Teaching and routine laboratories need a 500 ml separatory funnel, to part water from organic solvents that do not mix with it. The user shakes both liquids in the closed funnel, vents the vapour, hangs the funnel in a stand ring, and runs off the lower layer. The boundary must be easy to see and to cut cleanly. Contents include common solvents and dilute acids; acetone is used for rinsing. Users take the tap apart for washing, without tools.

It is everyday ware, so cost matters more than refinement, but it must not leak. The maker has plastics moulding, machining, printing and assembly, and buys from metalworkers, glassworks, rubber moulders and seal and fastener suppliers.

| Need | Target or limit |
|---|---|
| Yearly volume | 20,000 |
| Scale | To 500 ml, each line within 10 ml |
| Room above 500 ml for shaking | 125 ml or more |
| Height, closed | 400 mm or less |
| Bulb diameter | 110 mm or less |
| Empty mass | 300 g or less |
| Top opening | ISO 383 socket, 24/29 |
| Stand ring | 70 to 80 mm inside; the tap must pass through |
| Outlet | Reaches 40 mm or more into a 12 mm neck |
| Draining 500 ml of water | 60 to 120 s |
| Shut tap, full of water | No drop in 10 minutes |
| Torque to work the tap | 0.3 N m or less |
| Torque on a stuck tap | 1 N m |
| Push on the top closure | 150 N |
| Vapour pressure | 0.2 bar |
| Service temperature | 5 to 60 °C |

---

## What has to be right

The funnel does two jobs: it holds pressure while it is shaken, then it stops a stream at a liquid boundary. The first needs a closure that stays put. The second needs a narrow boundary, a modest flow and a tap that moves smoothly.

At 0.2 bar the vapour pushes on the 24 mm opening with only 0.02 MPa × 452 mm² = 9 N. Hands load the funnel harder: 150 N on the closure and 1 N m on a stuck tap.

## A boundary that narrows

| Shape | Boundary 5 mm above the bulb's foot | Liquid per mm of height there |
|---|---|---|
| Sphere holding 625 ml, 110 mm outside | 45 mm wide | 1.6 ml |
| Pear with a 32° cone | 16 mm wide | 0.2 ml |

The sphere just meets the size limit, but a 1 mm error in judging the boundary costs eight times as much liquid. I choose the pear. Its ball is 97 mm outside and runs through a long blend into the cone.

With a 1.8 mm wall, the cone holds 299 ml, the blend 150 ml, the next 8 mm of ball 54 ml and the throat 1 ml: about 505 ml at the top line. About 170 ml remains above it, below the socket.

The cone also hangs in the stand. It rests in a 70 mm ring about 195 mm above the tip, and in an 80 mm ring about 212 mm above it. No foot is needed.

## Flow slow enough to cut

A 2.5 mm bore passes about 0.7 × 4.9 mm² × 1.7 m/s = 5.8 ml/s, so 500 ml takes about 85 s. A 4 mm bore would take about 33 s, under the lower limit, and a half-second slip would cost 7 ml instead of 3.

The bore crosses a ground cone, 13 mm in diameter at that point. The ports in the barrel are 3.5 mm, so the bore stays fully open with the key 0.5 mm further in or out. Turning the key 27° covers the bore. At 90°, about 7 mm of greased land lies between bore and port.

The stem is 9 mm outside and 6 mm inside. Its tip is cut at 20°, so drops leave from one low point.

## Glass key or PTFE key

A PTFE key needs no grease. But from 5 to 60 °C it grows about 13 × 0.00012 × 55 = 0.09 mm in diameter. On a 1:10 taper that shifts it 0.9 mm along its axis, twice the travel of the spring described below, so the user would have to reset it.

A borosilicate key expands with its barrel. I accept the grease, and the rule that each key stays with its own body. The handle lies in line with the bore, so it shows whether the tap is open.

## Keeping the cone seated

A nut bearing directly on a hard washer has no good setting. Tight, it jams the cone; eased an eighth of a turn on a 2 mm pitch, it leaves 0.25 mm of end play. So a soft O-ring, 9 × 2.5 mm and 40 Shore A, goes between nut and washer as a spring.

The user runs the nut down until its skirt lands on the washer, then eases it an eighth of a turn. That setting can be found again after every wash.

| Nut | Squeeze | Pull, π·11.5·2.5·E·(1.25c^1.5 + 50c^6), E = 1.7 MPa | Key torque, friction 0.05 to 0.1 |
|---|---|---|---|
| Eased | 0.45 mm, 18% | 15 N | 0.13 to 0.23 N m |
| Home | 0.70 mm, 28% | 32 N | 0.28 to 0.49 N m |

Here c is the squeeze as a fraction of the cord. The torque is pull × (friction × 6.5 mm / sin 2.86° + 0.3 × 7.2 mm), for cone and washer together.

The key's cone ends 1.5 mm inside the barrel, so the washer bears on the barrel and never on the cone. Two flats on the key's tail turn the washer with the key. The rubbing is then between washer and glass, and no steady torque reaches the nut to undo it. The rubber sits outside the liquid's path.

## A closure that frees itself

A ground glass stopper can seize in its socket. A hollow polypropylene one gives a little, and comes free with a twist. The 1:10 taper has a half angle of 2.86°, well below the friction angle, so the stopper holds itself after a push. Its head stands 4.5 mm above the rim, so the cone always seats first. Eight flats give wet fingers a grip and stop it rolling.

## Materials and making at 20,000 a year

Clear plastics such as acrylic and polycarbonate do not survive these solvents, so the body is glass. Blowing and lapping are a glassworks' trade, and body and key are bought as a matched pair. The three plastic pieces justify simple moulds.

| Piece | Material | Process | What it asks of the shape |
|---|---|---|---|
| Body | Borosilicate 3.3 | Blown, fused, annealed, ground; scale etched | Round sections, blended joints, rounded mouths at the ground cones |
| Key | Borosilicate glass | Pressed, ground, drilled, lapped | Rounded handle; short tail with a round GL 10 thread; flats below the thread's root for the mould seam |
| Washer | Polypropylene | Injection moulded | One thickness; gate on the rim |
| O-ring | EPDM | Bought, standard size | Room to bulge |
| Nut | Polypropylene | Injection moulded, drilled, tapped | Ribs along the pull, 1° draft |
| Stopper | Polypropylene | Injection moulded | Walls near 2 mm, thicker only at the head's corners; the taper is its own draft |

Tapping the nut avoids the cost of an unscrewing core. The scale's lines and figures are etched only 0.1 mm deep, which leaves 1.7 mm of wall.

## Putting it together

1. Grease the key clear of its bore, and push it in from the barrel's large end.
2. Slide the washer over the flats, up to the barrel.
3. Roll the O-ring over the thread into its smooth seat.
4. Run the nut home, then ease it an eighth of a turn.
5. Test the shut tap with water, drain, and fit the stopper.

## Check against the brief

| Target | Verdict |
|---|---|
| 20,000 a year | Open: the glassworks has yet to confirm 20,000 matched pairs |
| Scale | Met: 505 ml at the top line; the worst line, 400 ml, is about 7 ml out. A blown bulb varies, so each is graduated with water. Bare lines would leave the user counting, so each long one has its figure to the left |
| Room for shaking | Met: about 170 ml |
| Height; bulb | Met: 354 mm; 97 mm |
| Mass | Met: 212 g body, 16 g key and under 10 g for the rest, about 235 g |
| 24/29 socket | Met: 24 mm at the rim, 1:10 over 29 mm |
| Stand ring | Met: the tap is 60.5 mm long |
| Outlet | Met: 9 mm stem, with 55 mm free below the handle when open |
| Draining | Met by calculation: 85 s |
| No drop in 10 minutes | To be tested |
| Working torque | No margin shown with the nut eased: up to 0.23 N m at nominal size, but 0.30 with a cord 0.09 mm thicker, a usual tolerance; missed with it left home, at up to 0.49 N m. The softer spring described below must cure both |
| 1 N m on a stuck tap | Missed by calculation: 7 MPa in the key's waist, up to 9 MPa beside the cross bore if all the torque passes it, and about 9 MPa of bending in the body's throat if the user holds the bulb. Borosilicate is usually allowed 7 MPa in tension, so the throat must be thickened, and the bore's share of the torque worked out, before the tap is tested |
| 150 N push | To be tested: about 3 MPa in the socket at friction 0.1, but about 24 MPa in the stopper's 2 mm head web, taken as a plain cantilever loaded evenly round its rim; a one-sided push gives more. Polypropylene yields near 30 MPa, and sooner when warm, so the web needs more thickness or ribs before the test |
| 0.2 bar | Glass met: 0.02 × 47.6 / 1.7 × notch factor 1.7 = 0.95 MPa at a scale line, and about 1.7 MPa at the sharper edge of a figure, where the factor is about 3, against 7 MPa allowed. The stopper's hold and the tap's seal are to be tested |
| 5 to 60 °C | Met for glass and ring, both good from −20 to 100 °C; missed for the stopper, which loosens if chilled after fitting and must be pressed home again, or it can spray solvent. Before release it needs a spring clip, still to be worked out, that follows it about 2 mm down the taper (0.00015 × 23 × 55 × 10) and keeps it seated against the vapour's 9 N |
| Solvents, dilute acids, acetone | Met for the glass, of acid class 1; unproven for the polypropylene stopper, which hydrocarbons and chlorinated solvents swell. It must pass a soak in them or change to PTFE |
| Tap apart without tools | Met: the nut is off in five turns |
| Cost | Not costed: the glass pair and the three moulds must be priced before release |

Only 0.25 mm separates the eased nut from its stop, so a careless user can leave it home. The stop protects the ring, not the glass: a nut forced with 0.5 N m pulls the key with an estimated 130 N, the tap then takes 1.1 to 2.0 N m, and the glass can break in the hand. Before release the nut must be made to stop on the key itself, and a longer, softer spring must replace the ring, to keep the cone seated and the tap within 0.3 N m even with the key 0.5 mm further in or out. The model doesn't have these changes yet: its nut still stops on the washer, its spring is still the O-ring, its stopper has no clip, and the body's throat and the stopper's web are not yet strengthened.

I accept two trade-offs: the stopper's open well can collect spills, and the user keeps a finger on the stopper while shaking.

One hazard stays open: EPDM swells if hydrocarbons leak past the grease, and so tightens the tap. The spring that replaces the ring must withstand them.

design.py (build123d, millimetres) builds the pieces and their assembly, and ends with product, the parts list, where each made piece names the folder of its shop programs. Its other words: bodies: what moves as one, the first standing still; joints: a tree, each at 0 in the pose drawn; holds_by: the pair that keeps a setting, or hand, or load; loose: taken away before the rest moves; stops: copies that meet at the end of a range; order: each copy with the way it comes from, and how far; show: about six seconds of the product at work; stands: false if it is held, hung or bolted down; comes_out: pulls right out; yearly: how many are made in a year; spec: the ratings, loads, sizes and flows of such a product.

FILE: design.py
"""Separatory funnel, 500 ml, pear shape. Body and key are a lapped pair of borosilicate glassware."""
import math

from build123d import *


TAPER = 1 / 10  # on diameter, for both ground cones
DRAFT = 1
SLOPE = math.tan(math.radians(DRAFT))

# Socket: ISO 383 24/29
SOCKET_D, SOCKET_L, SOCKET_WALL = 24, 29, 2.8
RIM_Z = 344
SOCKET_Z = RIM_Z - SOCKET_L
BEAD_D, BEAD_H, BEAD_DROP, BEAD_R = 33.5, 4.5, 2, 1.4

# Bulb: a ball that runs through a long blend into a cone
BULB_R, BULB_Z, BLEND_R, CONE_ANGLE = 48.5, 253.5, 85, 16
WALL = 1.8
NECK_R, NECK_TOP_R, NECK_TOP_Z, NECK_BLEND = 18, 16.5, 312, 7
FOOT_Z, FOOT_STEP = 102, 0.6

# Graduation: heights of the 50, 100, 200, 300, 400 and 500 ml lines; short ticks lie midway
MARKS = [162.5, 184, 211.5, 230, 245, 261.5]  # each true within 10 ml
TICK_X, TICK_LONG, TICK_SHORT = 3.5, 14.5, 7.5
TICK_DEPTH, TICK_R = 0.1, 0.8
FIGURES = ["50", "100", "200", "300", "400", "500"]  # to the left of the long ticks
FIGURE_X, FIGURE_SIZE = 2, 6

# Throat and stem
THROAT_D, THROAT_BORE, THROAT_Z = 11, 5, 84
STEM_D, STEM_BORE, STEM_Z = 9, 6, 55
TIP_ANGLE, TIP_TURN = 20, -60
FUSED_R, POLISHED_R, MOUTH_R = 2, 0.6, 0.8

# Stopcock: DIN 12541 size 14.5
COCK_Z = 71.5
KEY_D = 14.5  # the cone's large end
BORE, PORT = 2.5, 3.5  # the ports leave the bore fully open with the key 0.5 further in or out
BARREL_L, BARREL_WALL = 31, 2.6
BARREL_END = BARREL_L / 2
RING_W, RING_RAMP, RING_SMALL_D, RING_LARGE_D, RING_R = 4.5, 1.4, 19.5, 22.5, 1.5
KEY_SHORT, KEY_EDGE_R = 1.5, 0.3  # the cone ends inside the barrel, so that the washer never bears on it
GREASE = 0.002  # film left between the lapped cones with the key drawn home
COLLAR_D, COLLAR_L, WAIST_D, WAIST_X = 10.5, 2.5, 9, 21
HANDLE_X, HANDLE_L, HANDLE_D, HANDLE_R = 27, 32, 8, 3
FLARE = [(HANDLE_X - HANDLE_D / 2, 8, 11), (HANDLE_X, 6, 15)]  # (x, width, height) of the waist where it meets the handle

# Tail: DIN 168 GL 10, the round thread for glass, pressed with the key; the mould's seam lies on two flats below its root
THREAD_D, PITCH, CORE_D = 10, 2, 8.6
TAIL_L, TAIL_AF, TAIL_R, ROOT_R, SEAT_R = 15, 8, 1, 0.4, 2.5
TAIL_X = KEY_SHORT - BARREL_END

# Retainer: the nut squeezes the O-ring against the washer, and so draws the key into its seat
WASHER_D, WASHER_T, WASHER_R = 16.5, 2.2, 0.3
WASHER_X = -BARREL_END - WASHER_T
WASHER_PLAY = 0.15
O_RING_D, CORD, SQUEEZE = 9, 2.5, 0.45  # soft rubber, 40 Shore A
O_RING_X = WASHER_X - (CORD - SQUEEZE) / 2
NUT_L, NUT_GAP = 11.5, 0.25
NUT_HOME = -360 * NUT_GAP / PITCH  # the skirt lands on the washer
SKIRT_D, SKIRT_L, SKIRT_LAND = 17, 5.2, 1
GRIP_D, RIBS, RIB_D, RIB_H = 14.6, 24, 1.4, 0.45
POCKET_D, POCKET_H = 15, CORD - SQUEEZE - NUT_GAP  # with the nut home the O-ring fills 85% of it
LEAD_IN = 0.3

# Stopper, with z = 0 at the socket's rim
HEAD_AF, HEAD_H, HEAD_GAP, RECESS_D = 43.5, 6, 4.5, 39.5
CORNER_R, EDGE_R = 2, 0.6
HEAD_TOP = HEAD_GAP + HEAD_H
PLUG_L = 23.5
STOPPER_WALL = 2
WEDGED = 0.01  # tight on diameter after a push of 60 N; the taper sets it whatever the moulded size


def barrel_r(x):
    """Radius of the barrel's ground cone."""
    return (KEY_D - (BARREL_END - x) * TAPER) / 2


def socket_r(z):
    """Radius of the 24/29 cone, with z = 0 at the rim."""
    return (SOCKET_D + z * TAPER) / 2


def plug_r(z):
    return socket_r(z) + WEDGED / 2


def corners(sketch, *points):
    return [sketch.vertices().sort_by_distance(p)[0] for p in points]


def pear(inset):
    """The bulb's outline from foot to neck, so far in from its outside: edges, then three corners."""
    angle = math.radians(CONE_ANGLE)
    ball, blend, neck = BULB_R - inset, BLEND_R - inset, NECK_R - inset
    belly = (ball, BULB_Z)
    cone_top = (BULB_R - BLEND_R + blend * math.cos(angle), BULB_Z - blend * math.sin(angle))
    foot = (cone_top[0] - (cone_top[1] - FOOT_Z) * math.tan(angle), FOOT_Z)
    shoulder = (neck, BULB_Z + math.sqrt(ball**2 - neck**2))
    neck_top = (NECK_TOP_R - inset, NECK_TOP_Z - inset)
    with BuildLine() as line:
        Line(foot, cone_top)
        RadiusArc(cone_top, belly, -blend)
        RadiusArc(belly, shoulder, -ball)
        Line(shoulder, neck_top)
    return line.edges(), foot, shoulder, neck_top


def tail_section(play):
    """The key's tail, two flats with rounded edges, so much larger all round."""
    with BuildSketch(mode=Mode.PRIVATE) as section:
        Circle(THREAD_D / 2 + play)
        Rectangle(TAIL_AF + 2 * play, 2 * THREAD_D, mode=Mode.INTERSECT)
        fillet(section.vertices(), TAIL_R + play)
    return section.sketch


def make_glass_body():
    outside, foot, shoulder, neck_top = pear(0)
    inside, foot_in, shoulder_in, neck_top_in = pear(WALL)
    etched, etched_foot, _, etched_top = pear(TICK_DEPTH)
    with BuildPart() as body:
        # Stem, throat, bulb and beaded socket
        with BuildSketch(Plane.XZ) as profile:
            step = (foot[0] - FOOT_STEP, FOOT_Z - 1)
            rim = (socket_r(0) + SOCKET_WALL, RIM_Z)
            waist = (socket_r(-SOCKET_L) + SOCKET_WALL, SOCKET_Z + 1)
            with BuildLine():
                add(outside)
                Polyline(foot, step, (THROAT_D / 2, THROAT_Z), (STEM_D / 2, COCK_Z + 4), (STEM_D / 2, 0),
                         (0, 0), (0, RIM_Z), rim, waist, neck_top)
            make_face()
            fillet(corners(profile, shoulder, neck_top), NECK_BLEND)
            fillet(corners(profile, waist, rim, foot, step), 1)
            with Locations((BEAD_D / 2, RIM_Z - BEAD_DROP)):
                RectangleRounded(BEAD_H + 1, BEAD_H, BEAD_R, align=(Align.MAX, Align.MAX))
        revolve()
        # Barrel with a ring at each end, blended into both tubes
        with BuildSketch(Plane.XZ.shift_origin((0, 0, COCK_Z))) as barrel:
            ring, root = BARREL_END - RING_W, BARREL_END - RING_W - RING_RAMP
            edge = [(BARREL_END, RING_LARGE_D / 2), (ring, RING_LARGE_D / 2), *[(x, barrel_r(x) + BARREL_WALL) for x in (root, -root)],
                    (-ring, RING_SMALL_D / 2), (-BARREL_END, RING_SMALL_D / 2)]
            Polygon((-BARREL_END, 0), (BARREL_END, 0), *edge, align=None)
            fillet(corners(barrel, *edge), RING_R)
        revolve(axis=Axis((0, 0, COCK_Z), (1, 0, 0)))
        fillet(body.edges(Select.NEW).filter_by(GeomType.BSPLINE), FUSED_R)
        # The way of the liquid, from the socket through both ports to the tip
        with BuildSketch(Plane.XZ) as room:
            port = barrel_r(0) + 1
            with BuildLine():
                add(inside)
                Polyline(foot_in, (THROAT_BORE / 2, THROAT_Z), (PORT / 2, COCK_Z + port), (PORT / 2, COCK_Z - port),
                         (STEM_BORE / 2, STEM_Z), (STEM_BORE / 2, 0), (0, 0), (0, RIM_Z),
                         (socket_r(0), RIM_Z), (socket_r(-SOCKET_L), SOCKET_Z), neck_top_in)
            make_face()
            fillet(corners(room, shoulder_in), NECK_BLEND + WALL)
            fillet(corners(room, neck_top_in), NECK_BLEND - WALL)
        revolve(mode=Mode.SUBTRACT)
        with Locations(Location((0, 0, COCK_Z), (0, 90, 0))):
            Cone(barrel_r(-BARREL_END), barrel_r(BARREL_END), BARREL_L, mode=Mode.SUBTRACT)
        # The three mouths of the ground cones are rounded
        ends = [*body.faces().filter_by(Plane.YZ), body.faces().sort_by(Axis.Z)[-1]]
        fillet([end.inner_wires()[0].edge() for end in ends], MOUTH_R)
        # Slanted, fire-polished tip
        split(bisect_by=Plane(Rot(Z=TIP_TURN) * Location((STEM_D / 2 + 0.1, 0, 0), (0, TIP_ANGLE, 0))))
        fillet(body.faces().filter_by(GeomType.PLANE).sort_by(Axis.Z)[0].edges(), POLISHED_R)
        # Etched ticks
        skin, halves = Wire(outside), [(a + b) / 2 for a, b in zip(MARKS, MARKS[1:])]
        for heights, length in ((MARKS, TICK_LONG), (halves, TICK_SHORT)):
            for z in heights:
                spot = skin.intersect(Axis((0, z, 0), (1, 0, 0)))[0]
                r, up = spot.X, skin.tangent_at(skin.param_at_point(spot))
                start = math.degrees(math.asin(TICK_X / r)) - 90
                with BuildSketch(Plane.XZ.rotated((0, 0, start))), Locations(Vector(spot) + Vector(up.Y, -up.X) * (TICK_R - TICK_DEPTH)):
                    Circle(TICK_R)
                revolve(revolution_arc=math.degrees(length / r), mode=Mode.SUBTRACT)
        # Etched figures, as deep as the ticks
        with BuildPart(mode=Mode.PRIVATE) as figures:
            with BuildSketch(Plane.XZ):
                for figure, z in zip(FIGURES, MARKS):
                    with Locations((FIGURE_X, z)):
                        Text(figure, font_size=FIGURE_SIZE, align=(Align.MAX, Align.CENTER))
            extrude(amount=BULB_R + 1)
            with BuildSketch(Plane.XZ):
                with BuildLine():
                    add(etched)
                    Polyline(etched_foot, (0, etched_foot[1]), (0, etched_top[1]), etched_top)
                make_face()
            revolve(mode=Mode.SUBTRACT)
        add(figures.part, mode=Mode.SUBTRACT)
    return body.part


def make_key():
    collar_x = BARREL_END + COLLAR_L
    with BuildPart() as key:
        # Handle, and the waist that flares into it
        with Locations((HANDLE_X, 0, 0)):
            Cylinder(HANDLE_D / 2, HANDLE_L)
        fillet(key.edges().filter_by(GeomType.CIRCLE), HANDLE_R)
        for x, wide, high in ((collar_x, COLLAR_D, COLLAR_D), (WAIST_X, WAIST_D, WAIST_D), *FLARE):
            with BuildSketch(Plane.YZ.offset(x)):
                Ellipse(wide / 2, high / 2)
        loft()
        # Collar and ground cone
        with BuildSketch() as profile:
            small, large = [(x, barrel_r(x) - GREASE) for x in (TAIL_X, BARREL_END)]
            Polygon((TAIL_X, 0), (collar_x, 0), (collar_x, COLLAR_D / 2), (BARREL_END + 1, COLLAR_D / 2 + 0.3), large, small, align=None)
            fillet(corners(profile, small, large), KEY_EDGE_R)
        revolve(axis=Axis.X)
        # Tail, whose flats drive the washer
        with BuildSketch(Plane.ZY.offset(-TAIL_X)):
            add(tail_section(0))
        extrude(amount=TAIL_L)
        fillet(key.faces().filter_by(Plane.YZ).sort_by(Axis.X)[1].inner_wires()[0].edges(), ROOT_R)
        fillet(key.faces().sort_by(Axis.X)[0].edges(), POLISHED_R)
        # Smooth seat for the O-ring, in which the thread runs out
        with BuildSketch(), Locations((O_RING_X, CORE_D / 2 + SEAT_R)):
            Circle(SEAT_R)
        revolve(axis=Axis.X, mode=Mode.SUBTRACT)
        # Cross bore, in line with the handle
        Cylinder(BORE / 2, KEY_D, mode=Mode.SUBTRACT)
    return key.part


def make_washer():
    with BuildPart() as washer:
        with BuildSketch():
            Circle(WASHER_D / 2)
        extrude(amount=WASHER_T)
        fillet(washer.edges().filter_by(GeomType.CIRCLE), WASHER_R)
        # Hole with two flats: the washer turns with the key and can't undo the nut
        with BuildSketch():
            add(tail_section(WASHER_PLAY))
        extrude(amount=WASHER_T, mode=Mode.SUBTRACT)
    return washer.part


def make_o_ring():
    with BuildPart() as ring:
        Torus((O_RING_D + CORD) / 2, CORD / 2)
    return ring.part


def make_nut():
    root_r, lean = GRIP_D / 2 - RIB_H, (NUT_L - SKIRT_L) * SLOPE
    with BuildPart() as nut:
        # Grip that swells into the skirt
        with BuildSketch(Plane.XZ):
            with BuildLine():
                land = (SKIRT_D / 2 - SKIRT_LAND * SLOPE, SKIRT_LAND)
                Polyline((root_r, SKIRT_L), (root_r - lean, NUT_L), (0, NUT_L), (0, 0), (SKIRT_D / 2, 0), land)
                swell = TangentArc(land, (root_r, SKIRT_L), tangent=(-SLOPE, 1))
            make_face()
        revolve()
        # Ribs run down the grip and die away on the skirt
        middle, end = swell @ 0.6, swell @ 0.15
        crest = [(root_r, NUT_L), (GRIP_D / 2 - lean, NUT_L - RIB_H), (GRIP_D / 2, SKIRT_L), (middle.X + 0.3, middle.Y), (end.X - 0.1, end.Y)]
        with BuildPart(mode=Mode.PRIVATE) as rib:
            for r, z in crest:
                with BuildSketch(Plane.XY.offset(z)), Locations((r - RIB_D / 2, 0)):
                    Circle(RIB_D / 2)
            loft(ruled=True)
        with PolarLocations(0, RIBS, 180 / RIBS):
            add(rib.part)
        # O-ring pocket and DIN 168 GL 10 through thread
        # The round thread is cut by a GL tap, for want of a mould with an unscrewing core
        with BuildSketch(Plane.XZ) as hole:
            floor, r = (POCKET_D / 2 - POCKET_H * SLOPE, POCKET_H), THREAD_D / 2
            Polygon((0, 0), (POCKET_D / 2, 0), floor, (r + LEAD_IN, POCKET_H), (r, POCKET_H + LEAD_IN),
                    (r, NUT_L - LEAD_IN), (r + LEAD_IN, NUT_L), (0, NUT_L), align=None)
            fillet(corners(hole, floor), 0.5)
        revolve(mode=Mode.SUBTRACT)
    return nut.part


def make_stopper():
    roof_z, floor_z = HEAD_TOP - STOPPER_WALL, STOPPER_WALL - PLUG_L
    with BuildPart() as stopper:
        # Eight-sided head
        with BuildSketch(Plane.XY.offset(HEAD_TOP)):
            RegularPolygon(HEAD_AF / 2, 8, major_radius=False)
        extrude(amount=-HEAD_H, taper=DRAFT)
        fillet(stopper.edges().group_by(Axis.Z)[1], CORNER_R)
        fillet([edge for face in stopper.faces().filter_by(Plane.XY) for edge in face.edges()], EDGE_R)
        # Plug: ISO 383 24/29 cone; moulded 0.2 small, it seats 2 deeper and the head still clears the rim
        with BuildSketch(Plane.XZ) as plug:
            nose = (plug_r(-PLUG_L), -PLUG_L)
            Polygon((0, -PLUG_L), nose, (plug_r(roof_z), roof_z), (0, roof_z), align=None)
            fillet(corners(plug, nose), STOPPER_WALL)
        revolve()
        # Round recess beneath the head
        with BuildSketch(Plane.XZ) as recess:
            roof = [(RECESS_D / 2 - roof_z * SLOPE, roof_z), (plug_r(roof_z), roof_z)]
            Polygon((plug_r(0), 0), (RECESS_D / 2, 0), *roof, align=None)
            fillet(corners(recess, *roof), STOPPER_WALL / 2)
        revolve(mode=Mode.SUBTRACT)
        # Cored from the top and shut at the foot
        with BuildSketch(Plane.XZ) as well:
            floor, mouth = [(plug_r(z) - STOPPER_WALL, z) for z in (floor_z, HEAD_TOP)]
            Polygon((0, floor_z), floor, mouth, (0, HEAD_TOP), align=None)
            fillet(corners(well, floor), STOPPER_WALL / 2)
        revolve(mode=Mode.SUBTRACT)
        fillet(stopper.faces().sort_by(Axis.Z)[-1].inner_wires()[0].edges(), STOPPER_WALL)
    return stopper.part


def on_tail(x):
    """On the key's axis, with z toward the end of the tail."""
    return Location((x, 0, COCK_Z), (0, -90, 0))


if __name__ == "__main__":
    assembly = Compound(children=[
        Location((0, 0, 0)) * make_glass_body(),  # Glass body-1
        Location((0, 0, COCK_Z)) * make_key(),  # Key-1
        on_tail(-BARREL_END) * make_washer(),  # Washer-1
        on_tail(O_RING_X) * make_o_ring(),  # O-ring-1
        on_tail(WASHER_X - NUT_GAP) * make_nut(),  # Nut-1
        Location((0, 0, RIM_Z)) * make_stopper(),  # Stopper-1
    ])

product = {
    "name": "Separatory funnel, 500 ml",
    "yearly": 20000,
    "pieces": {
        # A glassworks blows the body and laps the key to it itself; this shop works no glass and buys the pair
        "Glass body": {"bought": "borosilicate 3.3 glass funnel body, Squibb 500 ml, socket 24/29, barrel 14.5",
                       "material": "glass", "finish": "clear", "grams": 212},
        "Key": {"bought": "solid glass stopcock key, size 14.5, bore 2.5, round thread DIN 168 GL 10", "material": "glass", "finish": "clear", "grams": 16,
                "threads": [{"male": True, "d": THREAD_D, "pitch": PITCH, "from": [O_RING_X, 0, 0], "to": [TAIL_X - TAIL_L, 0, 0]}]},
        "Washer": {"folder": "washer", "material": "PP", "finish": "#2a35c0 plastic"},
        # 40 Shore A. The ring is a spring outside the liquid's way; EPDM bears the acetone rinse and silicone grease
        "O-ring": {"bought": "ORING 9x2.5", "material": "rubber EPDM", "finish": "black rubber"},
        "Nut": {"folder": "nut", "material": "PP", "finish": "#2a35c0 plastic",
                "threads": [{"male": False, "d": THREAD_D, "pitch": PITCH, "from": [0, 0, POCKET_H], "to": [0, 0, NUT_L]}]},
        "Stopper": {"folder": "stopper", "material": "PP", "finish": "#e9e9e7 plastic"},
    },
    "bodies": {"funnel": ["Glass body-1"], "key": ["Key-1", "Washer-1", "O-ring-1"], "nut": ["Nut-1"], "stopper": ["Stopper-1"]},
    "joints": [
        # The key turns all round: open at 0 and 180, shut at 90 and 270. The greased cone holds it as well as the washer;
        # with the nut off, ring and washer slide off and the key pulls out for washing
        {"name": "stopcock", "type": "hinge", "on": "funnel", "moves": "key", "at": [0, 0, COCK_Z], "axis": [1, 0, 0],
         "holds_by": ["Washer-1", "Glass body-1"]},
        # The nut is run home (28% squeeze of the ring, 32 N) and eased an eighth of a turn (18%, 15 N); it is off after five turns
        {"name": "nut", "type": "screw", "on": "key", "moves": "nut", "at": [WASHER_X, 0, COCK_Z], "axis": [-1, 0, 0], "pitch": PITCH,
         "range": [NUT_HOME, 5 * 360], "comes_out": True, "holds_by": ["Nut-1", "O-ring-1"]},
        # The stopper sticks in its taper, and comes away with a twist and a pull of about 40 N
        {"name": "stopper", "type": "turn-slide", "on": "funnel", "moves": "stopper", "at": [0, 0, RIM_Z], "axis": [0, 0, 1],
         "range": [0, 40], "loose": True},
    ],
    "stops": [{"joint": "nut", "at": NUT_HOME, "between": ["Nut-1", "Washer-1"]}],
    "order": [
        {"put": ["Glass body-1"]},
        {"put": ["Key-1"], "from": [1, 0, 0], "travel": 50},  # greased first
        {"put": ["Washer-1"], "from": [-1, 0, 0], "travel": 20},
        {"put": ["O-ring-1"], "from": [-1, 0, 0], "travel": 20},  # rolled over the thread into its seat
        {"put": ["Nut-1"], "from": [-1, 0, 0], "travel": 20},  # run home by finger, then eased
        {"put": ["Stopper-1"], "from": [0, 0, 1], "travel": 40},
    ],
    "show": [
        {"move": {"stopcock": 90}, "seconds": 1},  # shut
        {"move": {"stopper.slide": 40, "stopper.turn": 45}, "seconds": 1},  # let air in
        {"move": {"stopcock": 180}, "seconds": 1},  # run off the heavy layer
        {"move": {"stopcock": 155}, "seconds": 0.7},  # drop by drop
        {"move": {"stopcock": 90}, "seconds": 0.5},  # shut at the boundary
        {"move": {"stopcock": 0}, "seconds": 1},  # run off the light layer
        {"move": {"stopper.slide": 0, "stopper.turn": 0}, "seconds": 1},
    ],
    "stands": False,  # it hangs in the ring of a stand, or is shaken in the hands
    "spec": {
        "size": [97, 97, 355],
        "grams": 235,
        "use": "held, wet",
        "celsius": [5, 60],
        "flows": [{"of": "water", "bar": 0.2, "in": [0, 0, SOCKET_Z - 3], "out": [0, 0, 4],
                   "open": {"stopcock": 0, "stopper.slide": 40}, "shut": {"stopcock": 90}, "bore": BORE}],
        "loads": [{"joint": "stopcock", "newton_metres": 1}, {"on": "Stopper-1", "newtons": 150, "way": [0, 0, -1]},
                  {"in": "Glass body-1", "bar": 0.2}],
    },
}
